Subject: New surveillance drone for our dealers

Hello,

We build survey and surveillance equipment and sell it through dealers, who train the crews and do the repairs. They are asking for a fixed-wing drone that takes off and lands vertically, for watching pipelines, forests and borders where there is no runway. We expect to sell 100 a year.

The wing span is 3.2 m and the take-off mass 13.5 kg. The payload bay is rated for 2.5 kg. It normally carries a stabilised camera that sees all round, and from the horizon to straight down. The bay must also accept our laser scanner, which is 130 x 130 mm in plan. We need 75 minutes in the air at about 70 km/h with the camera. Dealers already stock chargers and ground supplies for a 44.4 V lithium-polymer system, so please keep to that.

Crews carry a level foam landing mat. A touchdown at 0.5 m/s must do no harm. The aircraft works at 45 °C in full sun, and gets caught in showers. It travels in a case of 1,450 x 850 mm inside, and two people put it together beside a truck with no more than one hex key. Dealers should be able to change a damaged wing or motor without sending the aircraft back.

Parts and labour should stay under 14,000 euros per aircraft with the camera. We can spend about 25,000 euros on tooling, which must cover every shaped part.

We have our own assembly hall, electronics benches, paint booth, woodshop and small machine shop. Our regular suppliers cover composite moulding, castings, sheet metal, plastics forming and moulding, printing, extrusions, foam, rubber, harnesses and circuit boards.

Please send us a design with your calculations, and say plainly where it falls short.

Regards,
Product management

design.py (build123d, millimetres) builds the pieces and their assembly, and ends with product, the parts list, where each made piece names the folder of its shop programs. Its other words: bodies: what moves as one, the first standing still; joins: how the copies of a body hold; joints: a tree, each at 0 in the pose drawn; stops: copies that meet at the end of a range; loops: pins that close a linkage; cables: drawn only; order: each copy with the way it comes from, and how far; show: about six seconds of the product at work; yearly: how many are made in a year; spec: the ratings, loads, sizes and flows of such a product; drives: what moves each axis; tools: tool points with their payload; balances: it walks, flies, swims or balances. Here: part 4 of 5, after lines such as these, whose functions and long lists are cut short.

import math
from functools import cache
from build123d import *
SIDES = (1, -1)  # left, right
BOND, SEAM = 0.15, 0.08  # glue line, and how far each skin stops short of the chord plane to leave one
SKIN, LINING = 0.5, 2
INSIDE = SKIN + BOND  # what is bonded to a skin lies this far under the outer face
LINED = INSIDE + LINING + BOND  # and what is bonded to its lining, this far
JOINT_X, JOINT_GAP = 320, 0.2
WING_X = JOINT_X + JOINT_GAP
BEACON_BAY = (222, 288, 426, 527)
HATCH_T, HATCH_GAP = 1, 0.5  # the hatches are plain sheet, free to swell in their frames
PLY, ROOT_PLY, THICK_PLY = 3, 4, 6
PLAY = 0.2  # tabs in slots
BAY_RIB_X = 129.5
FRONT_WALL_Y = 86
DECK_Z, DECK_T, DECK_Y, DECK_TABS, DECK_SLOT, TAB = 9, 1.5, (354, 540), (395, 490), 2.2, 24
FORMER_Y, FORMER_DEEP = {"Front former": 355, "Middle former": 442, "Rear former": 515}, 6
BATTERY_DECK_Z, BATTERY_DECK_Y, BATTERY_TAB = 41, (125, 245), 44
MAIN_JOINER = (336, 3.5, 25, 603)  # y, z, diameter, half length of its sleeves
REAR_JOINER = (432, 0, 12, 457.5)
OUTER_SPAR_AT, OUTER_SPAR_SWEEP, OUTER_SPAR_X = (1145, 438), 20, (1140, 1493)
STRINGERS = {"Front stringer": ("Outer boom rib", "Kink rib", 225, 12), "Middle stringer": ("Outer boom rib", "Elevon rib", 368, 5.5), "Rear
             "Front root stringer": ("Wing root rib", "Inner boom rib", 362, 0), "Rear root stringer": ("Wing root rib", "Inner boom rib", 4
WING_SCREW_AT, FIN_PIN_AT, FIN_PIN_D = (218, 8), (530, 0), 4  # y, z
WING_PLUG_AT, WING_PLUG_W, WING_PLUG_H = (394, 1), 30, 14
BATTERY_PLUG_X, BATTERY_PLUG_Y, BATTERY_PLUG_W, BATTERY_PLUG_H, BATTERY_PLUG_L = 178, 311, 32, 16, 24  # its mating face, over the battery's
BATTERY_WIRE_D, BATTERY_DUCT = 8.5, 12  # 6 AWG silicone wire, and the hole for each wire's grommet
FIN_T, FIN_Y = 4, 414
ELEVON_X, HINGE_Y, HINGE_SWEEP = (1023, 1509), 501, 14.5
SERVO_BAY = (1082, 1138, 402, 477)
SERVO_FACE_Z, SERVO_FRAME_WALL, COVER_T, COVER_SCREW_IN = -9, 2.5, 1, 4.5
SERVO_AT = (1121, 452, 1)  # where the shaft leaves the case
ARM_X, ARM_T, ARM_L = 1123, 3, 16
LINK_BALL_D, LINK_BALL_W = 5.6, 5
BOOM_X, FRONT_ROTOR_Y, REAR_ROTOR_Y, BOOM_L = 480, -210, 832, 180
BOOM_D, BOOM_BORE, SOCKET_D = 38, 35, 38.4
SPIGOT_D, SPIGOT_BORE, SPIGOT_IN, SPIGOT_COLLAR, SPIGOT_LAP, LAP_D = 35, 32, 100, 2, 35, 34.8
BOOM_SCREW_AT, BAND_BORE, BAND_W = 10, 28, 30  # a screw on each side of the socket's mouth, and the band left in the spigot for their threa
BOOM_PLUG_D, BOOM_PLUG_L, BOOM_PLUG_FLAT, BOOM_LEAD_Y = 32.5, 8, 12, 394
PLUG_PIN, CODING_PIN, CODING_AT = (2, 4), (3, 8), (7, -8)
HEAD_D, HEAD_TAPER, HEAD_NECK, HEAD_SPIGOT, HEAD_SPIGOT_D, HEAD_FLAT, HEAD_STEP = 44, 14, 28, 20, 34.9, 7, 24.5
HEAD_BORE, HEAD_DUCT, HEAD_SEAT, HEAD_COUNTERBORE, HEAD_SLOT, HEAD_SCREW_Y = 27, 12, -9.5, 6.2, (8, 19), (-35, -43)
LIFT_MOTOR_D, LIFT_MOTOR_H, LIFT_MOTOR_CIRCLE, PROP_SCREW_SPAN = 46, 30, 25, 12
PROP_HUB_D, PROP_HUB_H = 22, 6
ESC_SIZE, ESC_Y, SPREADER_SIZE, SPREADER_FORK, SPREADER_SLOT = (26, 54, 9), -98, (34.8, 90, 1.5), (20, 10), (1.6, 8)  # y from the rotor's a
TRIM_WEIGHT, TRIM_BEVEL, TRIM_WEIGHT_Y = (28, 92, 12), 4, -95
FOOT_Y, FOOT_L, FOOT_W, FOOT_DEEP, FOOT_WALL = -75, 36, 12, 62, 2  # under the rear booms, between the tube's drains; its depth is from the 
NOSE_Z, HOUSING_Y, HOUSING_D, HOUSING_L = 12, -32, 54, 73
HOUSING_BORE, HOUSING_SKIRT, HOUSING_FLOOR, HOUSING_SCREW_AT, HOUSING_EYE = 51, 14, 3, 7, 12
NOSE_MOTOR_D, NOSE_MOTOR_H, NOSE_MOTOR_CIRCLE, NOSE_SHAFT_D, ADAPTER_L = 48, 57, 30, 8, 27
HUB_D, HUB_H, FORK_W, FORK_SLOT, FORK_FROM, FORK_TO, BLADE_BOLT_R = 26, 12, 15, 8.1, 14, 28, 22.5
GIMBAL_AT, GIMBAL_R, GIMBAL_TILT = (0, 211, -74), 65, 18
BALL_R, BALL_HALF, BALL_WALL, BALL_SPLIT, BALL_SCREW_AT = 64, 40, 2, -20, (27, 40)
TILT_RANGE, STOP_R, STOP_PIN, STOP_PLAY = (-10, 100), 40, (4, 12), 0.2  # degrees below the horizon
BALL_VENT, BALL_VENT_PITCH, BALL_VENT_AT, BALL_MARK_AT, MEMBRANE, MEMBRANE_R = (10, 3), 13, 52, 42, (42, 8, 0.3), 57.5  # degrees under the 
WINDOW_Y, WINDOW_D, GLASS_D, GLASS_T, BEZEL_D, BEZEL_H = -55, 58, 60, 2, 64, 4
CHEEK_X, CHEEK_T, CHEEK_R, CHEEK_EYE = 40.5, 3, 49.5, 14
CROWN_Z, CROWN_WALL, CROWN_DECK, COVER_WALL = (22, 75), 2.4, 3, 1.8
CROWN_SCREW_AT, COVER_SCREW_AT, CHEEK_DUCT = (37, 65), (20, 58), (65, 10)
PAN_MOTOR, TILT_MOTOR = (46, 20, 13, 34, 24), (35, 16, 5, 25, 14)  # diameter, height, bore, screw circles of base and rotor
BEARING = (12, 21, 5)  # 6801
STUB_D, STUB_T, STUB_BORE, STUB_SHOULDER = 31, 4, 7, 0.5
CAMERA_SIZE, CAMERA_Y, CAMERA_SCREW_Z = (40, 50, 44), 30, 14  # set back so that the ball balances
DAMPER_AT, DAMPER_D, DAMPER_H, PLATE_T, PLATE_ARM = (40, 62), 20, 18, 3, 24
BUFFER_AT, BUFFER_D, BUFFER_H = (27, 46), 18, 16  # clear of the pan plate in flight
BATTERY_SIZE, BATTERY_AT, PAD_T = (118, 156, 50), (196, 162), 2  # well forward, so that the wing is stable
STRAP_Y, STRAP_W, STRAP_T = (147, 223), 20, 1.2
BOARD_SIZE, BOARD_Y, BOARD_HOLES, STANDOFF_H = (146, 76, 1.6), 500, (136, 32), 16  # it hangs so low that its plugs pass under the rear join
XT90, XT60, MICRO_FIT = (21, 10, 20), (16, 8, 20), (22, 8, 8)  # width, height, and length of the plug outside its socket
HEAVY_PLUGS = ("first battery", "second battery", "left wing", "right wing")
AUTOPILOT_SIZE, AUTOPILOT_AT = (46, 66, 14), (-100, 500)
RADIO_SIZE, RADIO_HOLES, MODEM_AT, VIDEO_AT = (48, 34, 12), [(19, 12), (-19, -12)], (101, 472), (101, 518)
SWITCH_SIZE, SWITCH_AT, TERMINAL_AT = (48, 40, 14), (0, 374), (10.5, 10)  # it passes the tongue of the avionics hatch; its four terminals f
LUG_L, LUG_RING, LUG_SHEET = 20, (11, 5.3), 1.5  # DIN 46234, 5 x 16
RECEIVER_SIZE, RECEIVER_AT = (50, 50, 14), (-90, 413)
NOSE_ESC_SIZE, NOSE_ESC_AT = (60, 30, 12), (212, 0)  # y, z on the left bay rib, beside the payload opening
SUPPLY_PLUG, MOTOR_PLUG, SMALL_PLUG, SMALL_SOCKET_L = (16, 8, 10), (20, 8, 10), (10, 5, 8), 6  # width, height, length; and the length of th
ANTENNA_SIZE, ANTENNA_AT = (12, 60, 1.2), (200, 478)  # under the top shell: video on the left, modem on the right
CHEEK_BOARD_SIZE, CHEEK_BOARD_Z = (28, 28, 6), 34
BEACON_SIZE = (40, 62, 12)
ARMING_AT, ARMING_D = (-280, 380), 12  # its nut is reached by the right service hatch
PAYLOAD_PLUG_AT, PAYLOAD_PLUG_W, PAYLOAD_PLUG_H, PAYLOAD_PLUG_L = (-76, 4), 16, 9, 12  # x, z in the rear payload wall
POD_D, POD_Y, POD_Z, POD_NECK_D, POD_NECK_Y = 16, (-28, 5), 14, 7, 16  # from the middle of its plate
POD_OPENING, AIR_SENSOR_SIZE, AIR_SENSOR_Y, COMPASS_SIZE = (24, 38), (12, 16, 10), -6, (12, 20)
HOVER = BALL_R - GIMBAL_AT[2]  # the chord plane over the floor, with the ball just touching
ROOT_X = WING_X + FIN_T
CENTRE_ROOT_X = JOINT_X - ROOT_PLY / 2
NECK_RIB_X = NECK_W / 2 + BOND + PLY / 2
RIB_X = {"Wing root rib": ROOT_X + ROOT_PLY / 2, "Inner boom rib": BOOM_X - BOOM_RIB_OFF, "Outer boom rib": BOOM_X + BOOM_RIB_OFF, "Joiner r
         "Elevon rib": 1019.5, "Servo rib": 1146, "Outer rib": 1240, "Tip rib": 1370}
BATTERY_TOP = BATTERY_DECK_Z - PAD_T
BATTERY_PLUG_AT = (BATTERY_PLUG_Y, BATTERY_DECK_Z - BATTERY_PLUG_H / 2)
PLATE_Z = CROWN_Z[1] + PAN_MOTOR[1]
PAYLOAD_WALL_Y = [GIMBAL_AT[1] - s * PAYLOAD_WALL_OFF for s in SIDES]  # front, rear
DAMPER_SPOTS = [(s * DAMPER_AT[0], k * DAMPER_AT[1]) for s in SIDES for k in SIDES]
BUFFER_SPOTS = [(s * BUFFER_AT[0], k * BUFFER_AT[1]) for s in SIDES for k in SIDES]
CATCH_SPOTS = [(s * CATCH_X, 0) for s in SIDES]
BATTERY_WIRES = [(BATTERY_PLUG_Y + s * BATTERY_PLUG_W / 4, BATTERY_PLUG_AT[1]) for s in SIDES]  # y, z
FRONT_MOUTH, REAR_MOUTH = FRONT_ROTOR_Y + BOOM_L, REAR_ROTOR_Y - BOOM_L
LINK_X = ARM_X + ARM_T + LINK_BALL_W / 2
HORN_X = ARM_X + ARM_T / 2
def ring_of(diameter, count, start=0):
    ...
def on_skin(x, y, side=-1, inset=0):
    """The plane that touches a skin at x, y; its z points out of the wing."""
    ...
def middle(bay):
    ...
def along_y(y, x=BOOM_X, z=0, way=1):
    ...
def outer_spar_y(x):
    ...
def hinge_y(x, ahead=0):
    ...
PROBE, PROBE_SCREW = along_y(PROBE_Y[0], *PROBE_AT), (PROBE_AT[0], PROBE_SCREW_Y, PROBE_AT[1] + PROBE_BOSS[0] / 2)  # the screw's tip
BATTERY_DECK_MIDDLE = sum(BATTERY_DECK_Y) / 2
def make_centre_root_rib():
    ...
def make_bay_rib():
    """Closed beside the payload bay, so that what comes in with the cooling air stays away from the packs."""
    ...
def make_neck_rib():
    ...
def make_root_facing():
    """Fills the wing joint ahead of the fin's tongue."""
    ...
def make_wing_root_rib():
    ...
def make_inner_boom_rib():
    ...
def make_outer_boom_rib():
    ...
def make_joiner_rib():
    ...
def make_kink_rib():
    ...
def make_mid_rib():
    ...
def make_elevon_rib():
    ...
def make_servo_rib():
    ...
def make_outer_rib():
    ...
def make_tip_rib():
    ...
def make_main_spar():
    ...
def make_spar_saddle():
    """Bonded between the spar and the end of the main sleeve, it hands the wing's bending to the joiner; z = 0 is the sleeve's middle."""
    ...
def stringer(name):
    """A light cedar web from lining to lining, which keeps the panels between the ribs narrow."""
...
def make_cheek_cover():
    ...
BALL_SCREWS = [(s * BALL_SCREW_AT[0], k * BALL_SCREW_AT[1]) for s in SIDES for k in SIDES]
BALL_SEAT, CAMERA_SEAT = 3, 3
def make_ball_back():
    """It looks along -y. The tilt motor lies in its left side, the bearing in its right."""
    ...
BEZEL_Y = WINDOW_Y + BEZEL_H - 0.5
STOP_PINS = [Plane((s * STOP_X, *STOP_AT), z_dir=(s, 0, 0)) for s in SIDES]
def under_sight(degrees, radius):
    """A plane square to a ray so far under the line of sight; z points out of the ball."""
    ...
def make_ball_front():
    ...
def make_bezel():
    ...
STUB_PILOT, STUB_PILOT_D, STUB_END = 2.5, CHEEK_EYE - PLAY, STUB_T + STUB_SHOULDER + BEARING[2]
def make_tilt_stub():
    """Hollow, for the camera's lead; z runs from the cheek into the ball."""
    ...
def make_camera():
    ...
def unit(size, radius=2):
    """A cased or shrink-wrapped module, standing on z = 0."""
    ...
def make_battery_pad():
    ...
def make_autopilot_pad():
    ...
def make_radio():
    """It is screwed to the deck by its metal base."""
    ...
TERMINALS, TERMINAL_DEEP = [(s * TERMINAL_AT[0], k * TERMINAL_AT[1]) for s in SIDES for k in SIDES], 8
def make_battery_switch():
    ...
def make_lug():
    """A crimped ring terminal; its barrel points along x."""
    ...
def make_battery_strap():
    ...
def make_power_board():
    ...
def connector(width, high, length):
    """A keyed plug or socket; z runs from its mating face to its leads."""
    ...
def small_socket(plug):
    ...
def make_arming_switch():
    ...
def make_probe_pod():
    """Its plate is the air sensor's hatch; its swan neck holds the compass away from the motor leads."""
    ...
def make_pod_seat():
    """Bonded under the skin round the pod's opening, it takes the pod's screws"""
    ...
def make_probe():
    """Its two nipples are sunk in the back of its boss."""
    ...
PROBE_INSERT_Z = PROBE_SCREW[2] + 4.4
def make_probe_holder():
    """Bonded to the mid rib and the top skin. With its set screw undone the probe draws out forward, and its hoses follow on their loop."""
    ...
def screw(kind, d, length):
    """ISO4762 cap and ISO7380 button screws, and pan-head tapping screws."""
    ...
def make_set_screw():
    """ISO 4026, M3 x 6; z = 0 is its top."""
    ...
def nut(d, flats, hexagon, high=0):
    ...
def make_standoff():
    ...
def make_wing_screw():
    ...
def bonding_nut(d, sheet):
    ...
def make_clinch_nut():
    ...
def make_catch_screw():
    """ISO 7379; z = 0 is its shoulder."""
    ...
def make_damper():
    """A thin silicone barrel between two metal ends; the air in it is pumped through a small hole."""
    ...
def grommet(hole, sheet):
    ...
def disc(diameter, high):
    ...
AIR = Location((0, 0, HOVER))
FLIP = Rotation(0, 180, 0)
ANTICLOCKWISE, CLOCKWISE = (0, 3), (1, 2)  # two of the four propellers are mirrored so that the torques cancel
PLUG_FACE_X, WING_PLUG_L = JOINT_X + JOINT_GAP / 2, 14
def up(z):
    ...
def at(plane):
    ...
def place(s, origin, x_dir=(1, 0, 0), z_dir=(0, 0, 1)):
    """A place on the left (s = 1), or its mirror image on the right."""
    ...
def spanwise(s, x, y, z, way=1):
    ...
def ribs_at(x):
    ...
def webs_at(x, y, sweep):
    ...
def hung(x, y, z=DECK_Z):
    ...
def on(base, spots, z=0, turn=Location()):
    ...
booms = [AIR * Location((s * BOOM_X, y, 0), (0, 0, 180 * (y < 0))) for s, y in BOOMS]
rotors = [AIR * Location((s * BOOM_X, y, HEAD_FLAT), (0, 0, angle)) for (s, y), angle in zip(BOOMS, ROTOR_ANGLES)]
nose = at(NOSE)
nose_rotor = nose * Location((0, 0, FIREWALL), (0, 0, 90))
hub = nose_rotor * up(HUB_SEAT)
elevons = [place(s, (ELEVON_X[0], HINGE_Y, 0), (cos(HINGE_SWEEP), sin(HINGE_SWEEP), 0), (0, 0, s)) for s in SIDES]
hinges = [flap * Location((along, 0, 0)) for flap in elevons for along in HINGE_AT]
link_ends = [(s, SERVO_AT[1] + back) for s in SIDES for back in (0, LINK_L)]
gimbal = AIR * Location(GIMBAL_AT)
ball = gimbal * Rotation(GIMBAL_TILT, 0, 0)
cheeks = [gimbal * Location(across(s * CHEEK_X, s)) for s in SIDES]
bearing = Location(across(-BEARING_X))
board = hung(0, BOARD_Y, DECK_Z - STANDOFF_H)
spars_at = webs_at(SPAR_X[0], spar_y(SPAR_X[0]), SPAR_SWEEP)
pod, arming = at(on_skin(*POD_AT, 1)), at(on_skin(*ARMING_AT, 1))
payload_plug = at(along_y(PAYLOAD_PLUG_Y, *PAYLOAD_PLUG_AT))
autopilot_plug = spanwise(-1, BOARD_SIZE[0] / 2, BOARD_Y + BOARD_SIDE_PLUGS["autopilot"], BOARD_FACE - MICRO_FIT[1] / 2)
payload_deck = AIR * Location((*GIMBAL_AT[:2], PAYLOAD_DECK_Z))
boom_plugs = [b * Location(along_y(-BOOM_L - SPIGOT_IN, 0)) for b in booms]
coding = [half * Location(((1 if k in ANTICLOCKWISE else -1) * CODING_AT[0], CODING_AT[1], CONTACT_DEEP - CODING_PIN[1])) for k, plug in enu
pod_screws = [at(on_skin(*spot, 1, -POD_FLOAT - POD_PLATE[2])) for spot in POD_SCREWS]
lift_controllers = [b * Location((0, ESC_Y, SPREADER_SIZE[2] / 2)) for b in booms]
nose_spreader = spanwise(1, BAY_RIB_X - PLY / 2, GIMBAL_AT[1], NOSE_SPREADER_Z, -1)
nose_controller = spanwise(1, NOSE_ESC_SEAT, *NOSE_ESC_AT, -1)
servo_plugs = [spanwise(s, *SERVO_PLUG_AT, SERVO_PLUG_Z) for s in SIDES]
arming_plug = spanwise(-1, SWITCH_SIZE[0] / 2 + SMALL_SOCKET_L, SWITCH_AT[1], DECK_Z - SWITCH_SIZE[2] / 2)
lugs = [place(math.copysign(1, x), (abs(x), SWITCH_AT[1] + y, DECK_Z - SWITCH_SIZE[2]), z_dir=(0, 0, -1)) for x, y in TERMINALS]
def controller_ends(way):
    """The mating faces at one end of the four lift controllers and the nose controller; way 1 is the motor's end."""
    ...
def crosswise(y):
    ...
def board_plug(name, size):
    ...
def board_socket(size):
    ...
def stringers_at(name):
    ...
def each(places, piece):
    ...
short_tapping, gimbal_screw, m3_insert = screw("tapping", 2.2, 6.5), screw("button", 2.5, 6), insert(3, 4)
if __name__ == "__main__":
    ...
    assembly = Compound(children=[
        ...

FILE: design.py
        *each(ribs_at(CENTRE_ROOT_X), make_centre_root_rib()),  # Centre root rib
        *each(ribs_at(BAY_RIB_X), make_bay_rib()),  # Bay rib
        *each([spanwise(s, BAY_RIB_X - PLY / 2, *spot) for s in SIDES for spot in BATTERY_WIRES], grommet(BATTERY_DUCT, PLY)),  # Battery grommet
        *each(ribs_at(NECK_RIB_X), make_neck_rib()),  # Neck rib
        crosswise(FRONT_WALL_Y + PLY / 2) * make_front_wall(),  # Front wall-1
        crosswise(PAYLOAD_WALL_Y[0]) * make_front_payload_wall(),  # Front payload wall-1
        crosswise(PAYLOAD_WALL_Y[1]) * make_rear_payload_wall(),  # Rear payload wall-1
        payload_deck * make_payload_deck(),  # Payload deck-1
        *each(webs_at(0, BATTERY_WALL_Y, 0), make_battery_wall()),  # Battery wall
        crosswise(FORMER_Y["Front former"]) * former("Front former"),  # Front former-1
        crosswise(FORMER_Y["Middle former"]) * former("Middle former"),  # Middle former-1
        crosswise(FORMER_Y["Rear former"]) * former("Rear former"),  # Rear former-1
        AIR * up(DECK_Z + DECK_T / 2) * make_avionics_deck(),  # Avionics deck-1
        *each([place(s, (0, 0, BATTERY_DECK_Z + PLY / 2), z_dir=(0, 0, s)) for s in SIDES], make_battery_deck()),  # Battery deck
        spanwise(1, -JOINT_X, *MAIN_JOINER[:2]) * sleeve(MAIN_JOINER, 2 * JOINT_X),  # Main centre sleeve-1
        spanwise(1, -JOINT_X, *REAR_JOINER[:2]) * sleeve(REAR_JOINER, 2 * JOINT_X),  # Rear centre sleeve-1
        *each([spanwise(s, ROOT_X, *MAIN_JOINER[:2]) for s in SIDES], sleeve(MAIN_JOINER, MAIN_JOINER[3] - ROOT_X, 2)),  # Main wing sleeve
        *each([spanwise(s, ROOT_X, *REAR_JOINER[:2]) for s in SIDES], sleeve(REAR_JOINER, REAR_JOINER[3] - ROOT_X, 2)),  # Rear wing sleeve
        spanwise(1, 0, *MAIN_JOINER[:2]) * joiner_tube(MAIN_JOINER, 1.5),  # Main joiner-1
        spanwise(1, 0, *REAR_JOINER[:2]) * joiner_tube(REAR_JOINER, 1),  # Rear joiner-1
        *each([spanwise(s, JOINT_X - ROOT_PLY, *FIN_PIN_AT) for s in SIDES], disc(FIN_PIN_D, 12)),  # Fin pin
        *each([spanwise(s, JOINT_X - ROOT_PLY, *WING_SCREW_AT, -1) for s in SIDES], make_wing_screw()),  # Wing screw
        *each([spanwise(s, ROOT_X + ROOT_PLY, *WING_SCREW_AT) for s in SIDES], bonding_nut(5, ROOT_PLY)),  # Wing anchor nut
        *each(ribs_at(WING_X + FIN_T / 2), make_root_facing()),  # Root facing
        *each(ribs_at(RIB_X["Wing root rib"]), make_wing_root_rib()),  # Wing root rib
        *each(ribs_at(RIB_X["Inner boom rib"]), make_inner_boom_rib()),  # Inner boom rib
        *each(ribs_at(RIB_X["Outer boom rib"]), make_outer_boom_rib()),  # Outer boom rib
        *each(ribs_at(RIB_X["Joiner rib"]), make_joiner_rib()),  # Joiner rib
        *each(ribs_at(RIB_X["Kink rib"]), make_kink_rib()),  # Kink rib
        *each(ribs_at(RIB_X["Mid rib"]), make_mid_rib()),  # Mid rib
        *each(ribs_at(RIB_X["Elevon rib"]), make_elevon_rib()),  # Elevon rib
        *each(ribs_at(RIB_X["Servo rib"]), make_servo_rib()),  # Servo rib
        *each(ribs_at(RIB_X["Outer rib"]), make_outer_rib()),  # Outer rib
        *each(ribs_at(RIB_X["Tip rib"]), make_tip_rib()),  # Tip rib
        *each(spars_at, make_main_spar()),  # Main spar
        *each(spars_at, spar_cap(1)),  # Upper spar cap
        *each(spars_at, spar_cap(-1)),  # Lower spar cap
        *each([place(s, (0, 0, MAIN_JOINER[1]), z_dir=(0, 0, s)) for s in SIDES], make_spar_saddle()),  # Spar saddle
        *each(stringers_at("Front stringer"), stringer("Front stringer")),  # Front stringer
        *each(stringers_at("Middle stringer"), stringer("Middle stringer")),  # Middle stringer
        *each(stringers_at("Rear stringer"), stringer("Rear stringer")),  # Rear stringer
        *each(stringers_at("Front root stringer"), stringer("Front root stringer")),  # Front root stringer
        *each(stringers_at("Rear root stringer"), stringer("Rear root stringer")),  # Rear root stringer
        *each(webs_at(OUTER_SPAR_X[0], outer_spar_y(OUTER_SPAR_X[0]), OUTER_SPAR_SWEEP), make_outer_spar()),  # Outer spar
        *each(webs_at(ELEVON_X[0], hinge_y(ELEVON_X[0], REAR_WEB_AHEAD), HINGE_SWEEP), make_rear_web()),  # Rear web
        *each(elevons, make_elevon()),  # Elevon
        *each(hinges, hinge_half(-1)),  # Hinge tongue
        *each(hinges, hinge_half(1)),  # Hinge fork
        *each([AIR * Location((s * HORN_X, hinge_y(HORN_X), 0)) for s in SIDES], make_horn()),  # Horn
        AIR * make_left_servo_frame(),  # Left servo frame-1
        AIR * make_right_servo_frame(),  # Right servo frame-1
        *each([place(s, (*middle(SERVO_BAY), SERVO_FACE_Z - COVER_T / 2), z_dir=(0, 0, s)) for s in SIDES], make_servo_cover()),  # Servo cover
        *each([hung(s * x, y, SERVO_FACE_Z - COVER_T) for s in SIDES for x, y in COVER_SPOTS], short_tapping),  # Servo cover screw
        *each([place(s, SERVO_AT, z_dir=(0, 0, s)) for s in SIDES], make_servo_case()),  # Servo case
        *each([place(s, SERVO_AT) for s in SIDES], make_servo_arm()),  # Servo arm
        *each([hung(s * x, y, SERVO_AT[2] - LUG_T / 2) for s in SIDES for x, y in SERVO_LUGS], short_tapping),  # Servo screw
        *each([face * FLIP for face in servo_plugs], small_socket(SMALL_PLUG)),  # Servo socket
        *each(servo_plugs, connector(*SMALL_PLUG)),  # Servo plug
        *each([AIR * Location((s * LINK_X, SERVO_AT[1], LINK_Z)) for s in SIDES], make_pushrod()),  # Pushrod
        *each([spanwise(s, LINK_X, y, LINK_Z) for s, y in link_ends], make_link_ball()),  # Link ball
        *each([spanwise(s, LINK_X + LINK_BALL_W / 2, y, LINK_Z) for s, y in link_ends[::2]], screw("cap", 2, 8)),  # Arm screw
        *each([spanwise(s, LINK_X + LINK_BALL_W / 2, y, LINK_Z) for s, y in link_ends[1::2]], screw("cap", 2, 12)),  # Horn screw
        *each([spanwise(s, ARM_X, y, LINK_Z, -1) for s, y in link_ends[1::2]], nut(2, 4, 1.6, 2.2)),  # Horn nut
        AIR * make_left_front_socket(),  # Left front socket-1
        AIR * make_right_front_socket(),  # Right front socket-1
        AIR * make_left_rear_socket(),  # Left rear socket-1
        AIR * make_right_rear_socket(),  # Right rear socket-1
        *each([at(along_y(REAR_MOUTH, s * BOOM_X, way=-1)) for s in SIDES], make_boom_sleeve()),  # Boom sleeve
        *each([plug * up(-BOOM_PLUG_L) for plug in boom_plugs[2:]], make_receptacle_seat()),  # Receptacle seat
        *each([b * Location(along_y(SPIGOT_COLLAR - BOOM_L, 0)) for b in booms], make_boom_tube()),  # Boom tube
        *each(boom_plugs, make_boom_spigot()),  # Boom spigot
        *each([b * Location((0, BOOM_TUBE_SCREWS[0], BOOM_D / 2)) for b in booms], screw("button", 3, 5)),  # Spigot screw
        *each([b * Location((0, -BOOM_L - BOOM_SCREW_AT, SCREW_PAD)) for b in booms], screw("button", 3, 6)),  # Boom screw
        *each(boom_plugs, make_boom_plug()),  # Boom plug
        *each([plug * Location(PLUG_PIN_AT) * FLIP for plug in boom_plugs], disc(*PLUG_PIN)),  # Plug pin
        *each([plug * FLIP for plug in boom_plugs], make_boom_receptacle()),  # Boom receptacle
        *each([b * Location((0, -BOOM_L - RECEPTACLE_SCREW_AT, SCREW_PAD)) for b in booms], screw("button", 3, 8)),  # Receptacle screw
        *each(coding, disc(*CODING_PIN)),  # Coding pin
        *each([b * Location((0, SPREADER_SLOT[1] - HEAD_L, 0)) for b in booms], make_heat_spreader()),  # Heat spreader
        *each([b * Location((0, TRIM_WEIGHT_Y, -SPREADER_SIZE[2] / 2)) for b in booms[:2]], make_trim_weight()),  # Trim weight
        *each([b * Location((0, FOOT_Y, 0)) for b in booms[2:]], make_boom_foot()),  # Boom foot
        *each(lift_controllers, unit(ESC_SIZE)),  # Lift controller
        *each([face * FLIP for face in controller_ends(-1)], small_socket(SUPPLY_PLUG)),  # Supply socket
        *each(controller_ends(-1), connector(*SUPPLY_PLUG)),  # Supply plug
        *each([face * FLIP for face in controller_ends(1)], small_socket(MOTOR_PLUG)),  # Motor socket
        *each(controller_ends(1), connector(*MOTOR_PLUG)),  # Motor plug
        *each(booms, make_motor_head()),  # Motor head
        *each([b * Location(along_y(-HEAD_NECK, 0, way=-1)) for b in booms], make_lead_seal()),  # Lead seal
        *each([b * Location((0, y, BOOM_D / 2)) for b in booms for y in HEAD_SCREW_Y], screw("button", 3, 5)),  # Head screw
        *each([b * up(HEAD_FLAT) for b in booms], make_lift_motor_base()),  # Lift motor base
        *each([b * up(HEAD_FLAT) for b in booms], outrunner_windings(LIFT_MOTOR_D, LIFT_MOTOR_H)),  # Lift motor windings
        *each(rotors, make_lift_motor_bell()),  # Lift motor bell
        *each([spot for b in booms for spot in on(b, MOTOR_SCREWS, HEAD_SEAT, FLIP)], screw("cap", 3, 20)),  # Lift motor screw
        *each([rotors[k] * up(LIFT_MOTOR_H) for k in ANTICLOCKWISE], lift_propeller(1)),  # Anticlockwise propeller
        *each([rotors[k] * up(LIFT_MOTOR_H) for k in CLOCKWISE], lift_propeller(-1)),  # Clockwise propeller
        *each([spot for r in rotors for spot in on(r, ring_of(PROP_SCREW_SPAN, 2), LIFT_MOTOR_H + PROP_HUB_H)], screw("button", 3, 10)),  # Propeller screw
        AIR * make_nose_neck(),  # Nose neck-1
        nose * make_motor_housing(),  # Motor housing-1
        *each([nose * Location(plane) for plane in HOUSING_SCREWS], screw("button", 3, 6)),  # Housing screw
        *each([nose * Location(plane) * up((NECK_SPIGOT_D - HOUSING_D) / 2 - 0.1) for plane in HOUSING_SCREWS], m3_insert),  # Neck insert
        nose * up(FIREWALL) * outrunner_base(NOSE_MOTOR_D, NOSE_MOTOR_H, NOSE_MOTOR_CIRCLE, 4, VENTS),  # Nose motor base-1
        nose * up(FIREWALL) * outrunner_windings(NOSE_MOTOR_D, NOSE_MOTOR_H),  # Nose motor windings-1
        nose_rotor * make_nose_motor_bell(),  # Nose motor bell-1

        *each(on(nose, NOSE_MOTOR_SCREWS, HOUSING_SKIRT, FLIP), screw("cap", 4, 8)),  # Nose motor screw
        hub * make_nose_hub(),  # Nose hub-1
        hub * up(HUB_H) * tube(16, 8.4, 1.6),  # Hub washer-1
        hub * up(HUB_H + 1.6) * nut(8, 13, 6.8, 9.2),  # Hub nut-1
        *each([hub * Location((0, 0, HUB_H / 2), (0, 0, angle)) for angle in BLADE_ANGLES], make_nose_blade()),  # Nose blade
        *each([hub * Location(bolt_plane(angle, FORK_W / 2)) for angle in BLADE_ANGLES], screw("cap", 3, 20)),  # Blade bolt
        *each([hub * Location(bolt_plane(angle, -FORK_W / 2)) * FLIP for angle in BLADE_ANGLES], nut(3, 5.5, 2.4, 4)),  # Blade nut
        *each(on(payload_deck, DAMPER_SPOTS, THICK_PLY), bonding_nut(4, THICK_PLY)),  # Damper nut
        *each(on(payload_deck, DAMPER_SPOTS, 0, FLIP), make_damper()),  # Damper
        *each(on(gimbal, DAMPER_SPOTS, PLATE_Z, FLIP), screw("button", 4, 8)),  # Damper screw
        *each(on(payload_deck, BUFFER_SPOTS, 0, FLIP), disc(BUFFER_D, BUFFER_H)),  # Landing buffer
        *each(on(payload_deck, CATCH_SPOTS, THICK_PLY), bonding_nut(5, THICK_PLY)),  # Catch nut
        *each(on(payload_deck, CATCH_SPOTS, PLAY, FLIP), make_catch_screw()),  # Catch screw
        gimbal * up(PLATE_Z) * make_pan_plate(),  # Pan plate-1
        gimbal * up(PLATE_Z - RING_H) * make_landing_ring(),  # Landing ring-1
        *each(on(gimbal, RING_SCREWS, PLATE_Z + PLATE_T), screw("tapping", 2.9, 9.5)),  # Ring screw
        gimbal * up(PLATE_Z) * FLIP * gimbal_motor_base(PAN_MOTOR),  # Pan motor base-1
        gimbal * up(PLATE_Z) * FLIP * gimbal_motor_rotor(PAN_MOTOR),  # Pan motor rotor-1
        *each(on(gimbal, PAN_BASE_SCREWS, PLATE_Z + PLATE_T), gimbal_screw),  # Pan base screw
        *each(on(gimbal, PAN_ROTOR_SCREWS, CROWN_Z[1] - CROWN_DECK, FLIP), gimbal_screw),  # Pan rotor screw
        gimbal * up(PLATE_Z + PLATE_T) * make_slip_ring_body(),  # Slip ring body-1
        gimbal * up(PLATE_Z + PLATE_T) * make_slip_ring_rotor(),  # Slip ring rotor-1
        *each(on(gimbal, SLIP_RING_SCREWS, PLATE_Z + PLATE_T + 2), screw("cap", 2, 4)),  # Slip ring screw
        gimbal * make_gimbal_crown(),  # Gimbal crown-1
        *each([spot for c in cheeks for spot in on(c, CROWN_SCREWS)], m3_insert),  # Crown insert
        *each(cheeks, make_cheek_plate()),  # Cheek plate
        *each([c * Location((0, CHEEK_DUCT[0], 0)) for c in cheeks], grommet(CHEEK_DUCT[1], CHEEK_T)),  # Grommet
        *each([spot for c in cheeks for spot in on(c, CROWN_SCREWS, CHEEK_T)], screw("button", 3, 8)),  # Crown screw
        *each([gimbal, gimbal * Rotation(0, 0, 180)], make_cheek_cover()),  # Cheek cover
        *each([spot for c in cheeks for spot in on(c, COVER_SCREWS, CHEEK_T + COVER_SEAT)], screw("cap", 3, 8)),  # Cheek cover screw
        *each([spot for c in cheeks for spot in on(c, TILT_BASE_SCREWS, CHEEK_T)], gimbal_screw),  # Cheek screw
        cheeks[0] * Location((0, CHEEK_BOARD_Z, CHEEK_T)) * unit(CHEEK_BOARD_SIZE),  # Gimbal controller-1
        cheeks[1] * Location((0, CHEEK_BOARD_Z, CHEEK_T)) * unit(CHEEK_BOARD_SIZE),  # Video encoder-1
        gimbal * Location(across(CHEEK_X, -1)) * gimbal_motor_base(TILT_MOTOR),  # Tilt motor base-1
        ball * Location(across(CHEEK_X, -1)) * gimbal_motor_rotor(TILT_MOTOR),  # Tilt motor rotor-1
        *each(on(ball * Location(across(TILT_FACE - BALL_WALL, -1)), TILT_ROTOR_SCREWS), gimbal_screw),  # Tilt rotor screw
        gimbal * Location(across(-CHEEK_X)) * make_tilt_stub(),  # Tilt stub-1
        gimbal * Location(across(-CHEEK_X)) * up(-STUB_PILOT - 0.5) * tube(STUB_BORE - 0.1, STUB_BORE - 2, STUB_PILOT + STUB_END + 1),  # Stub bush-1
        gimbal * bearing * tube(14.9, BEARING[0], BEARING[2]),  # Tilt bearing inner ring-1
        ball * bearing * tube(BEARING[1], 15, BEARING[2]),  # Tilt bearing outer ring-1
        ball * make_ball_back(),  # Ball back-1
        ball * make_ball_front(),  # Ball front-1
        *each([ball * Location(plane) for plane in STOP_PINS], disc(*STOP_PIN)),  # Stop pin
        ball * Location(under_sight(BALL_VENT_AT, MEMBRANE_R)) * FLIP * unit(MEMBRANE),  # Vent membrane-1
        *each([ball * Location(along_y(BALL_SPLIT + BALL_SEAT, x, z)) for x, z in BALL_SCREWS], screw("tapping", 2.9, 9.5)),  # Ball screw
        ball * Location(along_y(BEZEL_Y, 0, way=-1)) * make_bezel(),  # Bezel-1
        ball * Location(along_y(BEZEL_Y, 0, way=-1)) * disc(GLASS_D, GLASS_T),  # Window-1
        ball * make_camera(),  # Camera-1
        *each([ball * Location(along_y(CAMERA_Y + CAMERA_SEAT, 0, s * CAMERA_SCREW_Z)) for s in SIDES], gimbal_screw),  # Camera screw
        *each([hung(s * BATTERY_AT[0], BATTERY_AT[1], BATTERY_TOP) for s in SIDES], unit(BATTERY_SIZE, 5)),  # Battery
        *each([hung(s * BATTERY_AT[0], BATTERY_DECK_MIDDLE, BATTERY_DECK_Z) for s in SIDES], make_battery_pad()),  # Battery pad
        *each([hung(s * BATTERY_AT[0], y, BATTERY_DECK_Z + (PLY - PAD_T - BATTERY_SIZE[2]) / 2) for s in SIDES for y in STRAP_Y], make_battery_strap()),  # Battery strap
        *each([spanwise(s, BATTERY_PLUG_X, *BATTERY_PLUG_AT, -1) for s in SIDES], connector(BATTERY_PLUG_W, BATTERY_PLUG_H, BATTERY_PLUG_L)),  # Battery socket
        *each([spanwise(s, BATTERY_PLUG_X, *BATTERY_PLUG_AT) for s in SIDES], connector(BATTERY_PLUG_W, BATTERY_PLUG_H, BATTERY_PLUG_L)),  # Battery plug
        *each([spanwise(s, PLUG_FACE_X, *WING_PLUG_AT, -1) for s in SIDES], connector(WING_PLUG_W, WING_PLUG_H, WING_PLUG_L)),  # Root socket
        *each([spanwise(s, PLUG_FACE_X, *WING_PLUG_AT) for s in SIDES], connector(WING_PLUG_W, WING_PLUG_H, WING_PLUG_L)),  # Root plug
        payload_plug * connector(PAYLOAD_PLUG_W, PAYLOAD_PLUG_H, PAYLOAD_PLUG_L),  # Payload socket-1
        payload_plug * FLIP * connector(PAYLOAD_PLUG_W, PAYLOAD_PLUG_H, PAYLOAD_PLUG_L),  # Payload plug-1
        board * make_power_board(),  # Power board-1
        *each(on(board, BOARD_SPOTS, -STANDOFF_H), make_standoff()),  # Standoff
        *each(on(board, BOARD_SPOTS, -STANDOFF_H - DECK_T, FLIP), nut(3, 5.5, 2.4)),  # Standoff nut
        *each(on(board, BOARD_SPOTS, BOARD_SIZE[2]), screw("button", 3, 5)),  # Board screw
        *each([board_plug(name, XT90) for name in HEAVY_PLUGS], connector(*XT90)),  # Board plug
        board_plug("nose", XT60) * connector(*XT60),  # Nose plug-1
        autopilot_plug * connector(*MICRO_FIT),  # Autopilot plug-1
        *each([board_plug(name, XT90) * FLIP for name in HEAVY_PLUGS], board_socket(XT90)),  # Board socket
        board_plug("nose", XT60) * FLIP * board_socket(XT60),  # Nose socket-1
        autopilot_plug * FLIP * board_socket(MICRO_FIT),  # Autopilot socket-1
        hung(*SWITCH_AT) * make_battery_switch(),  # Battery switch-1
        *each(lugs, make_lug()),  # Battery lug
        *each([lug * up(LUG_SHEET) for lug in lugs], screw("cap", 5, 8)),  # Terminal screw
        arming_plug * FLIP * small_socket(SMALL_PLUG),  # Arming socket-1
        arming_plug * connector(*SMALL_PLUG),  # Arming plug-1
        hung(*AUTOPILOT_AT) * make_autopilot_pad(),  # Autopilot pad-1
        hung(*AUTOPILOT_AT, DECK_Z - PAD_T) * unit(AUTOPILOT_SIZE, 4),  # Autopilot-1
        hung(*MODEM_AT) * make_radio(),  # Radio modem-1
        hung(*VIDEO_AT) * make_radio(),  # Video transmitter-1
        *each(on(AIR, RADIO_SPOTS, DECK_Z + DECK_T), make_clinch_nut()),  # Radio nut
        *each([hung(*spot, DECK_Z - RADIO_SIZE[2]) for spot in RADIO_SPOTS], screw("button", 3, 16)),  # Radio screw
        AIR * Location((*RECEIVER_AT, DECK_Z + DECK_T)) * unit(RECEIVER_SIZE, 8),  # Satellite receiver-1
        nose_spreader * make_nose_spreader(),  # Nose spreader-1
        nose_controller * unit(NOSE_ESC_SIZE),  # Nose controller-1
        *each([at(on_skin(s * ANTENNA_AT[0], ANTENNA_AT[1], 1, LINED - BOND / 2)) * FLIP for s in SIDES], unit(ANTENNA_SIZE)),  # Antenna
        at(on_skin(*middle(BEACON_BAY), inset=HATCH_T + BOND + 0.1)) * FLIP * unit(BEACON_SIZE, 5),  # Beacon-1
        arming * make_arming_switch(),  # Arming switch-1
        arming * up(-INSIDE - LINING) * FLIP * nut(ARMING_D, 14, 2),  # Switch nut-1
        AIR * make_probe_pod(),  # Probe pod-1
        AIR * make_pod_seat(),  # Pod seat-1
        *each(pod_screws, short_tapping),  # Pod screw
        pod * Location((0, AIR_SENSOR_Y, -BOND)) * FLIP * unit(AIR_SENSOR_SIZE),  # Air sensor-1
        pod * Location(along_y(POD_Y[0], 0, POD_Z)) * disc(*COMPASS_SIZE),  # Compass-1
        at(PROBE) * make_probe(),  # Airspeed probe-1
        AIR * make_probe_holder(),  # Probe holder-1
        AIR * Location((*PROBE_SCREW[:2], PROBE_INSERT_Z)) * m3_insert,  # Probe insert-1
        AIR * Location(PROBE_SCREW) * up(6) * make_set_screw(),  # Probe screw-1
    ])


# ---------------------------------------------------------------- the product

GREY, BLACK, DARK, GOLD = "#b4bccb paint", "#1e1e20 paint", "#3a3a3c paint", "#c8b078 anodised"
HANDS = ("Left", "Right")
UP, DOWN = [0, 0, 1], [0, 0, -1]
BELLY_HATCHES = ["Left battery", "Right battery", "Left service", "Right service", "Beacon", "Payload", "Avionics", "Inspection"]
HATCHES = {name: f"{name} {'panel' if name == 'Payload' else 'hatch'}" for name in (*BELLY_HATCHES, "Left root", "Right root")}
RIMMED = [name for name in HATCHES if name not in ("Beacon", "Inspection")]
BUTTONED = ["Left battery", "Right battery", "Payload", "Left root", "Right root"]


def made(material, finish, *names):
    return {name: {"folder": name.lower().replace(" ", "_"), "material": material, "finish": finish} for name in names}


def bought(what, material, finish, grams, **more):
    return {"bought": what, "material": material, "finish": finish, "grams": grams, **more}


def standard(what, *names, finish="stainless steel"):
    return {name: {"bought": what, "finish": finish} for name in names}


def tapped(d, pitch, spots, z0, z1, male=False):
    return [{"male": male, "d": d, "pitch": pitch, "from": [x, y, z0], "to": [x, y, z1]} for x, y in spots]


def gimbal_motor(name, what, motor, grams):
    return {f"{name} motor base": bought(what, "aluminium and copper", "black anodised", grams[0], threads=tapped(2.5, 0.45, ring_of(motor[3], 3, 90), 0, 4.5)),
            f"{name} motor rotor": bought(what, "aluminium and steel", "black anodised", grams[1], threads=tapped(2.5, 0.45, ring_of(motor[4], 3, 90), motor[1], motor[1] - 4.5))}


LIFT_MOTOR = "brushless outrunner motor 4020, 220 KV, for 12S, 35 A and 1.5 kW peak, with Hall index sensor"
NOSE_MOTOR = "brushless outrunner motor 4240, 170 KV, for 12S, 40 A and 1.8 kW peak, with magnetic encoder and M8 propeller adapter"
SERVO = "thin wing servo 10 mm, digital, metal gears 300:1, 7.4 V 2 A, 1.05 N m"
LINK, HINGE, SLIP_RING = "pushrod M2.5 with two ball links", "pinned point hinge 3 mm", "capsule slip ring 12.4 mm, 12 ways, 2 A"
LINING_STOCK = "PVC foam core sheet 2 mm, 48 kg/m3, between two glass cloths of 50 g/m2, laid in epoxy"  # 300 g/m2
pieces = {
    **made("ASA", GREY, "Centre belly shell", "Centre top shell", *(f"{hand} {name}" for hand in HANDS for name in ("top skin", "bottom skin")), *HATCHES.values()),
    **made("PA12", GREY, "Nose neck", *(f"{hand} {name}" for hand in HANDS for name in ("wing tip", "front socket", "rear socket"))),
    **made("PA12", "light grey plastic", *(f"{name} frame" for name in HATCHES), *(f"{name} rim" for name in RIMMED), "Left servo frame", "Right servo frame", "Spar saddle", "Probe holder", "Pod seat", "Landing ring", "Receptacle seat"),
    **made("PA12", BLACK, "Hatch button", "Horn", "Probe pod", "Boom foot"),
    **made("PA12", DARK, "Gimbal crown", "Cheek cover", "Ball back", "Ball front"),
    **made("plywood", "plywood", *RIB_X, "Centre root rib", "Bay rib", "Neck rib", "Root facing", "Front wall", "Front payload wall", "Rear payload wall", "Payload deck", "Battery deck", "Battery wall",
           "Main spar", "Outer spar", "Rear web"),
    **made("cedar", "cedar", *STRINGERS, *FORMER_Y),
    **made("plywood", BLACK, "Fin"),
    **made("cedar", GREY, "Elevon"),
    **made("PET", "clear", "Servo cover"),
    **made("foam", "black foam", "Battery pad", "Autopilot pad"),
    **made("silicone", "red rubber", "Lead seal"),
    **made("brass C360", "brass", "Trim weight"),
    **made("aluminium 6061-T6", "aluminium", "Nose hub", "Tilt stub", "Pan plate"),
    **made("aluminium 6061-T6", "#3a3a3c anodised", "Motor head", "Motor housing", "Boom spigot"),
    **made("aluminium 6061-T6", GOLD, "Bezel"),
    **made("aluminium 5052-H32", "aluminium", "Cheek plate"),
    **made("aluminium 5052-H32", "#3a3a3c anodised", "Heat spreader"),
    **made("aluminium 1050-H14", "#3a3a3c anodised", "Avionics deck", "Nose spreader"),
    **made("FR4", "green", "Power board"),
    **{f"{name} seal": bought("self-adhesive EPDM foam tape 6 x 1.5, semi-closed cells, 4 kPa at a third", "EPDM foam", "black foam", 1) for name in HATCHES},
    **{f"{hand} {name} bead": bought("epoxy paste with glass fibres and microspheres, laid as a bead", "epoxy resin", "#c8c8a8 plastic", grams) for hand in HANDS for name, grams in (("centre", 11), ("root", 4), ("wing", 14))},
    **{f"{name} lining": bought(LINING_STOCK, "glass fibre", "#c8c8a8 plastic", grams) for name, grams in (("Centre belly", 47), ("Centre top", 113))},
    **{f"{hand} {name} lining": bought(LINING_STOCK, "glass fibre", "#c8c8a8 plastic", grams) for hand in HANDS for name, grams in (("top", 79), ("bottom", 72), ("root", 3))},
    "Main joiner": bought("carbon tube 25 x 22", "carbon fibre", BLACK, 205),
    "Rear joiner": bought("carbon tube 12 x 10", "carbon fibre", BLACK, 49),
    "Main centre sleeve": bought("glass-fibre sleeve tube 27 x 25.1", "glass fibre", "#c8c8a8 plastic", 90),
    "Rear centre sleeve": bought("glass-fibre sleeve tube 14 x 12.1", "glass fibre", "#c8c8a8 plastic", 45),
    "Main wing sleeve": bought("glass-fibre sleeve tube 27 x 25.1, one end closed", "glass fibre", "#c8c8a8 plastic", 41),
    "Rear wing sleeve": bought("glass-fibre sleeve tube 14 x 12.1, one end closed", "glass fibre", "#c8c8a8 plastic", 10),
    **{f"{name} spar cap": bought("pultruded carbon strip 8 x 2", "carbon fibre", BLACK, 24) for name in ("Upper", "Lower")},
    "Boom sleeve": bought("roll-wrapped carbon sleeve tube 36.5 x 35.1, for a 35 mm joiner, cut to length and drilled", "carbon fibre", BLACK, 29),
    "Boom tube": bought("carbon tube 38 x 35, cut to length and drilled", "carbon fibre", DARK, 39),
    "Lift motor base": bought(LIFT_MOTOR, "aluminium 7075", "grey anodised", 27, threads=tapped(3, 0.5, MOTOR_SCREWS, 0, MOTOR_BASE_T)),
    "Lift motor windings": bought(LIFT_MOTOR, "copper on silicon steel", "copper", 115),
    "Lift motor bell": bought(LIFT_MOTOR, "aluminium and steel", "black anodised", 73, threads=tapped(3, 0.5, ring_of(PROP_SCREW_SPAN, 2), LIFT_MOTOR_H, LIFT_MOTOR_H - 3.9)),
    "Anticlockwise propeller": bought("carbon propeller 18 x 6.1, CCW", "carbon fibre", BLACK, 36),
    "Clockwise propeller": bought("carbon propeller 18 x 6.1, CW", "carbon fibre", BLACK, 36),
    "Lift controller": bought("brushless speed controller for 14S, 60 V 50 A, with 100 V transistors and capacitors and propeller parking, potted", "electronics", "black plastic", 42),
    "Nose motor base": bought(NOSE_MOTOR, "aluminium 7075", "black anodised", 40, threads=tapped(4, 0.7, NOSE_MOTOR_SCREWS, 0, MOTOR_BASE_T)),
    "Nose motor windings": bought(NOSE_MOTOR, "copper on silicon steel", "copper", 205),
    "Nose motor bell": bought(NOSE_MOTOR, "aluminium and steel", GOLD, 150, threads=tapped(8, 1.25, [(0, 0)], HUB_SEAT + HUB_H, HUB_SEAT + SHAFT_L, True)),
    "Nose blade": bought("carbon propeller blade 18 x 11, root 8 mm", "carbon fibre", "#7c858d paint", 17),
    "Nose controller": bought("field-oriented speed controller for 14S, 60 V 80 A, with 100 V transistors and capacitors, current limit and position hold, potted", "electronics", "black plastic", 70),
    "Servo case": bought(SERVO, "aluminium", "#c87820 anodised", 25),
    "Servo arm": bought(SERVO, "aluminium", "aluminium", 3, threads=[{"male": False, "d": 2, "pitch": 0.4, "from": [ARM_X - SERVO_AT[0] + ARM_T, 0, -ARM_L], "to": [ARM_X - SERVO_AT[0], 0, -ARM_L]}]),
    "Pushrod": bought(LINK, "stainless steel", "stainless steel", 4),
    "Link ball": bought(LINK, "brass", "brass", 0.6),
    "Hinge tongue": bought(HINGE, "PA6", "light grey plastic", 0.1),
    "Hinge fork": bought(HINGE, "PA6", "light grey plastic", 0.2),
    **gimbal_motor("Pan", "hollow-shaft brushless gimbal motor 46 x 20 with two 6803 bearings, encoder and driver, 12 V 1.5 A, 0.2 N m", PAN_MOTOR, (62, 42)),
    **gimbal_motor("Tilt", "brushless gimbal motor 35 x 16 with two 688 bearings, encoder and driver, 12 V 1 A, 0.1 N m", TILT_MOTOR, (32, 22)),
    "Slip ring body": bought(SLIP_RING, "PC", "black plastic", 6),
    "Slip ring rotor": bought(SLIP_RING, "PC", "black plastic", 2),
    "Damper": bought("hollow silicone camera isolator 20 x 18 M4, air-damped, 3.5 N/mm, 9 mm stroke, stud 10 mm and tapped hole", "silicone", "black rubber", 5,
                     threads=tapped(4, 0.7, [(0, 0)], 0, -10, True) + tapped(4, 0.7, [(0, 0)], DAMPER_H, DAMPER_H - 5.5)),
    "Landing buffer": bought("self-adhesive microcellular polyurethane bump stop 18 x 16, 40 N/mm", "polyurethane foam", "#d8c070 plastic", 2),
    "Camera": bought("zoom camera block 10x with inertial sensor, 12 V 4 W", "electronics", "black plastic", 150,
                     threads=[{"male": False, "d": 2.5, "pitch": 0.45, "from": [0, CAMERA_Y, s * CAMERA_SCREW_Z], "to": [0, CAMERA_Y - 4.5, s * CAMERA_SCREW_Z]} for s in SIDES]),
    "Grommet": bought("rubber grommet for a 10 mm hole in 3 mm sheet", "rubber", "black rubber", 0.3),
    "Battery grommet": bought("rubber grommet for a 12 mm hole in 3 mm sheet, bore 9", "rubber", "black rubber", 0.5),
    "Stub bush": bought("nylon cable bush 7 x 5 x 13", "PA6", "black plastic", 0.3),
    "Window": bought("optical window 60 x 2, coated", "glass", "clear", 14),
    "Vent membrane": bought("self-adhesive waterproof vent membrane 42 x 8 on a polyester backing", "PET", "black fabric", 0.1),
    "Gimbal controller": bought("two-axis gimbal controller 12 V 1 W", "electronics", "green plastic", 8),
    "Video encoder": bought("video encoder module 12 V 2 W", "electronics", "green plastic", 10),
    "Battery": bought("lithium polymer pack 6S 22.2 V 16 Ah 15C, with protection, thermistor and balance lead", "lithium polymer", "#2a4a8a plastic", 1990),
    "Battery strap": bought("hook-and-loop band 20 x 400", "fabric", "black fabric", 7, flexible=True),
    "Battery socket": bought("keyed two-pole battery connector, 8 mm contacts, 200 A", "PA6", "black plastic", 22),
    "Battery plug": bought("keyed two-pole battery connector, 8 mm contacts, 200 A", "PA6", "black plastic", 20),
    **{f"Board {half}": bought("XT90 connector 90 A", "PA6", "yellow plastic", 7) for half in ("plug", "socket")},
    **{f"Nose {half}": bought("XT60 connector 60 A", "PA6", "yellow plastic", 4) for half in ("plug", "socket")},
    **{f"Autopilot {half}": bought("Micro-Fit 3.0 connector, 14 ways, 5 A", "PA6", "black plastic", 3) for half in ("plug", "socket")},
    **{f"Supply {half}": bought("keyed connector, 2 x 60 A and 2 signal pins", "PA6", "yellow plastic", 3) for half in ("plug", "socket")},
    **{f"Motor {half}": bought("keyed connector, 3 x 40 A and 5 signal pins, with contacts that click in once the lead is threaded", "PA6", "black plastic", 3) for half in ("plug", "socket")},
    **{f"{name} {half}": bought(f"latching connector, {ways} ways, 3 A", "PA6", "black plastic", 0.5) for name, ways in (("Servo", 3), ("Arming", 2)) for half in ("plug", "socket")},
    "Battery lug": bought("crimp ring terminal 5 x 16 mm2, DIN 46234, tinned", "copper", "tin", 4),
    "Root socket": bought("keyed wing connector 2 x 90 A and 9 signal pins", "PA6", "black plastic", 12),
    "Root plug": bought("keyed wing connector 2 x 90 A and 9 signal pins", "PA6", "black plastic", 12),
    "Payload socket": bought("latching connector, 8 ways, 5 A", "PA6", "black plastic", 2),
    "Payload plug": bought("latching connector, 8 ways, 5 A", "PA6", "black plastic", 2),
    "Boom plug": bought("round connector 32.5 mm with flat and coding holes, 2 x 40 A and 3 signal pins", "PA6", "black plastic", 9),
    "Boom receptacle": bought("round connector 32.5 mm with flat and coding holes, 2 x 40 A and 3 signal pins", "PA6", "black plastic", 9,
                              threads=[{"male": False, "d": 3, "pitch": 0.5, "from": [0, -BOOM_PLUG_D / 2, BOOM_PLUG_L / 2], "to": list(PLUG_PIN_AT.offset(-RECEPTACLE_THREAD).origin)}]),
    "Battery switch": bought("solid-state anti-spark battery switch 75 V 200 A for two packs in series, with fuse, M5 terminals and a separately fused 5 A outlet", "electronics", "black anodised", 75,
                             threads=tapped(5, 0.8, TERMINALS, SWITCH_SIZE[2], SWITCH_SIZE[2] - TERMINAL_DEEP)),
    "Arming switch": bought("sealed latching push switch 12 mm, 60 V 0.5 A", "PA6", "red plastic", 6, threads=tapped(ARMING_D, 0.75, [(0, 0)], 0, -10, True)),
    "Switch nut": bought("panel nut M12 x 0.75", "brass", "brass", 1, threads=tapped(ARMING_D, 0.75, [(0, 0)], 0, 2)),
    "Autopilot": bought("autopilot with inertial sensors and barometer, 5 V 3 W", "electronics", "black plastic", 60),
    "Radio modem": bought("radio modem 12 V 5 W", "electronics", "aluminium", 40),
    "Video transmitter": bought("video transmitter 12 V 8 W", "electronics", "aluminium", 45),
    "Satellite receiver": bought("dual-frequency satellite receiver with antenna, 5 V 1 W", "electronics", "black plastic", 48),
    "Antenna": bought("self-adhesive dipole antenna", "FR4", "black plastic", 3),
    "Beacon": bought("cellular locator beacon with its own cell", "electronics", "black plastic", 42),
    "Airspeed probe": bought("pitot-static probe 4 x 110, with an 8 mm boss", "aluminium", "aluminium", 6),
    "Air sensor": bought("differential pressure sensor, 5 V 0.1 W", "electronics", "black plastic", 3),
    "Compass": bought("three-axis compass, potted, 12 x 20, 5 V 0.05 W", "electronics", "black plastic", 3),
    "Button washer": bought("five disc springs 8 x 3.2 x 0.2 in series, 2 high when free, 19 N at 1.5", "stainless steel 301", "blackened steel", 0.3),
    "Wing screw": bought("knurled thumb screw M5 x 16, with collar and locking patch, head 20 x 11.5", "stainless steel 303", "stainless steel", 16, threads=tapped(5, 0.8, [(0, 0)], 0, -16, True)),
    **{name: bought(f"flanged bonding nut M{d} for {sheet} mm panels", "aluminium", "aluminium", grams, threads=tapped(d, pitch, [(0, 0)], PLAY - sheet, d))
       for name, d, pitch, sheet, grams in (("Wing anchor nut", 5, 0.8, ROOT_PLY, 3), ("Damper nut", 4, 0.7, THICK_PLY, 2), ("Catch nut", 5, 0.8, THICK_PLY, 3))},
    "Catch screw": bought("shoulder screw 6 x 25, M5, ISO 7379, 12.9", "alloy steel", "zinc steel", 9, threads=tapped(5, 0.8, [(0, 0)], 0, -9.5, True)),
    "Standoff": bought("board pillar M3, 16 high, with a 6 mm stud", "brass", "brass", 3.5, threads=tapped(3, 0.5, [(0, 0)], 0, -6, True) + tapped(3, 0.5, [(0, 0)], STANDOFF_H, STANDOFF_H - 6)),
    # Machine screws without a lock nut get thread locker, and the button and boom screws, which are undone in the field, a locking patch; neither is listed
    **standard("TAPPING 2.2x6.5", "Hatch screw", "Servo cover screw", "Servo screw", "Pod screw"),
    **standard("TAPPING 2.9x9.5", "Ball screw", "Ring screw"),
    **standard("ISO7380 M2.5x6", "Pan base screw", "Pan rotor screw", "Cheek screw", "Tilt rotor screw", "Camera screw"),
    **standard("ISO7380 M3x5", "Board screw"),
    **standard("ISO7380 M3x5", "Head screw", "Spigot screw", finish="blackened steel"),
    **standard("ISO7380 M3x6", "Boom screw", "Housing screw"),
    **standard("ISO7380 M3x8", "Crown screw", "Receptacle screw"),
    **standard("ISO7380 M3x10", "Propeller screw", "Button screw"),
    **standard("ISO7380 M3x16", "Radio screw"),
    **standard("ISO7380 M4x8", "Damper screw"),

    **standard("ISO4762 M2x4", "Slip ring screw"),
    **standard("ISO4762 M2x8", "Arm screw"),
    **standard("ISO4762 M2x12", "Horn screw"),
    **standard("ISO4762 M3x8", "Cheek cover screw"),
    **standard("ISO4762 M3x20", "Blade bolt", "Lift motor screw", finish="blackened steel"),  # class 12.9
    **standard("ISO4762 M4x8", "Nose motor screw"),
    **standard("ISO4762 M5x8", "Terminal screw"),
    **standard("ISO4026 M3x6", "Probe screw"),
    **standard("ISO10511 M2", "Horn nut"),
    **standard("ISO4032 M3", "Standoff nut"),
    **standard("ISO10511 M3", "Blade nut"),
    **standard("ISO7040 M8", "Hub nut"),
    **standard("ISO7089 M8", "Hub washer"),
    **standard("ISO2338 4x12", "Fin pin", "Stop pin"),
    **standard("ISO2338 2x4", "Plug pin"),
    **standard("ISO2338 3x8", "Coding pin"),
    **standard("CLINCH M3", "Radio nut", finish="zinc steel"),
    **standard("INSERT M3x4", "Button insert", "Neck insert", "Crown insert", "Probe insert", finish="brass"),
    **standard("BEARING 6801", "Tilt bearing inner ring", "Tilt bearing outer ring"),
}


def copies(name, count, group=1):
    """The group-th lot of count copies of a piece."""
    return [f"{name}-{(group - 1) * count + k + 1}" for k in range(count)]


def nth(n, *names):
    return [f"{name}-{n}" for name in names]


def point(x, y, z):
    return [x, y, z + HOVER]


def axis_of(spot, way=1):
    return list(Plane(spot).z_dir * way)


def joined(how, ones, others):
    return [[a, b, how] for a in ones for b in others]


def put(names, way=UP, travel=120):
    return {"put": names if isinstance(names, list) else [names], "from": way, "travel": travel}


def put_along(name, places, way=1, travel=40):
    return [put(f"{name}-{k + 1}", axis_of(spot, way), travel) for k, spot in enumerate(places)]


def propeller_of(k):
    return f"Anticlockwise propeller-{ANTICLOCKWISE.index(k) + 1}" if k in ANTICLOCKWISE else f"Clockwise propeller-{CLOCKWISE.index(k) + 1}"


def socket_of(k):
    return f"{HANDS[k % 2]} {('front', 'rear')[k // 2]} socket-1"


SHELLS = ["Centre belly shell-1", "Centre top shell-1"]
LININGS = ["Centre belly lining-1", "Centre top lining-1"]
PAYLOAD_WALLS = nth(1, "Front payload wall", "Rear payload wall")
BOARD_SOCKETS = [*copies("Board socket", 4), *nth(1, "Nose socket", "Autopilot socket")]
bodies = {
    "airframe": SHELLS,
    "nose rotor": [*nth(1, "Nose motor bell", "Nose hub", "Hub washer", "Hub nut"), *(c for name in ("Nose blade", "Blade bolt", "Blade nut") for c in copies(name, 3))],
    "yoke": [*nth(1, "Pan motor rotor", "Slip ring rotor", "Gimbal crown", "Gimbal controller", "Video encoder", "Tilt motor base", "Tilt stub", "Stub bush", "Tilt bearing inner ring"), *copies("Pan rotor screw", 3), *copies("Grommet", 2),
             *copies("Crown insert", 4), *copies("Crown screw", 4), *copies("Cheek plate", 2), *copies("Cheek cover", 2), *copies("Cheek cover screw", 6), *copies("Cheek screw", 6)],
    "ball": [*nth(1, "Tilt motor rotor", "Tilt bearing outer ring", "Ball back", "Ball front", "Bezel", "Window", "Vent membrane", "Camera"), *copies("Stop pin", 2), *copies("Tilt rotor screw", 3), *copies("Ball screw", 4), *copies("Camera screw", 2)],
}
joints = [
    {"name": "nose propeller", "type": "hinge", "on": "airframe", "moves": "nose rotor", "at": point(0, HOUSING_Y - FIREWALL, NOSE_Z), "axis": [0, -1, 0]},
    {"name": "pan", "type": "hinge", "on": "airframe", "moves": "yoke", "at": point(*GIMBAL_AT[:2], GIMBAL_AT[2] + CROWN_Z[1]), "axis": UP},
    {"name": "tilt", "type": "hinge", "on": "yoke", "moves": "ball", "at": point(*GIMBAL_AT), "axis": [1, 0, 0], "range": [end - GIMBAL_TILT for end in TILT_RANGE]},
]
stops = [{"joint": "tilt", "at": end - GIMBAL_TILT, "between": nth(1, "Stop pin", "Cheek plate")} for end in TILT_RANGE]
drives = [
    {"joint": "nose propeller", "by": nth(1, "Nose motor base", "Nose motor bell"), "rated": 1.3, "peak": 2.2, "speed": 7200 * 6},
    {"joint": "pan", "by": nth(1, "Pan motor base", "Pan motor rotor"), "rated": 0.12, "peak": 0.2, "speed": 120},
    {"joint": "tilt", "by": nth(1, "Tilt motor base", "Tilt motor rotor"), "rated": 0.06, "peak": 0.1, "speed": 120},
]
loops = []
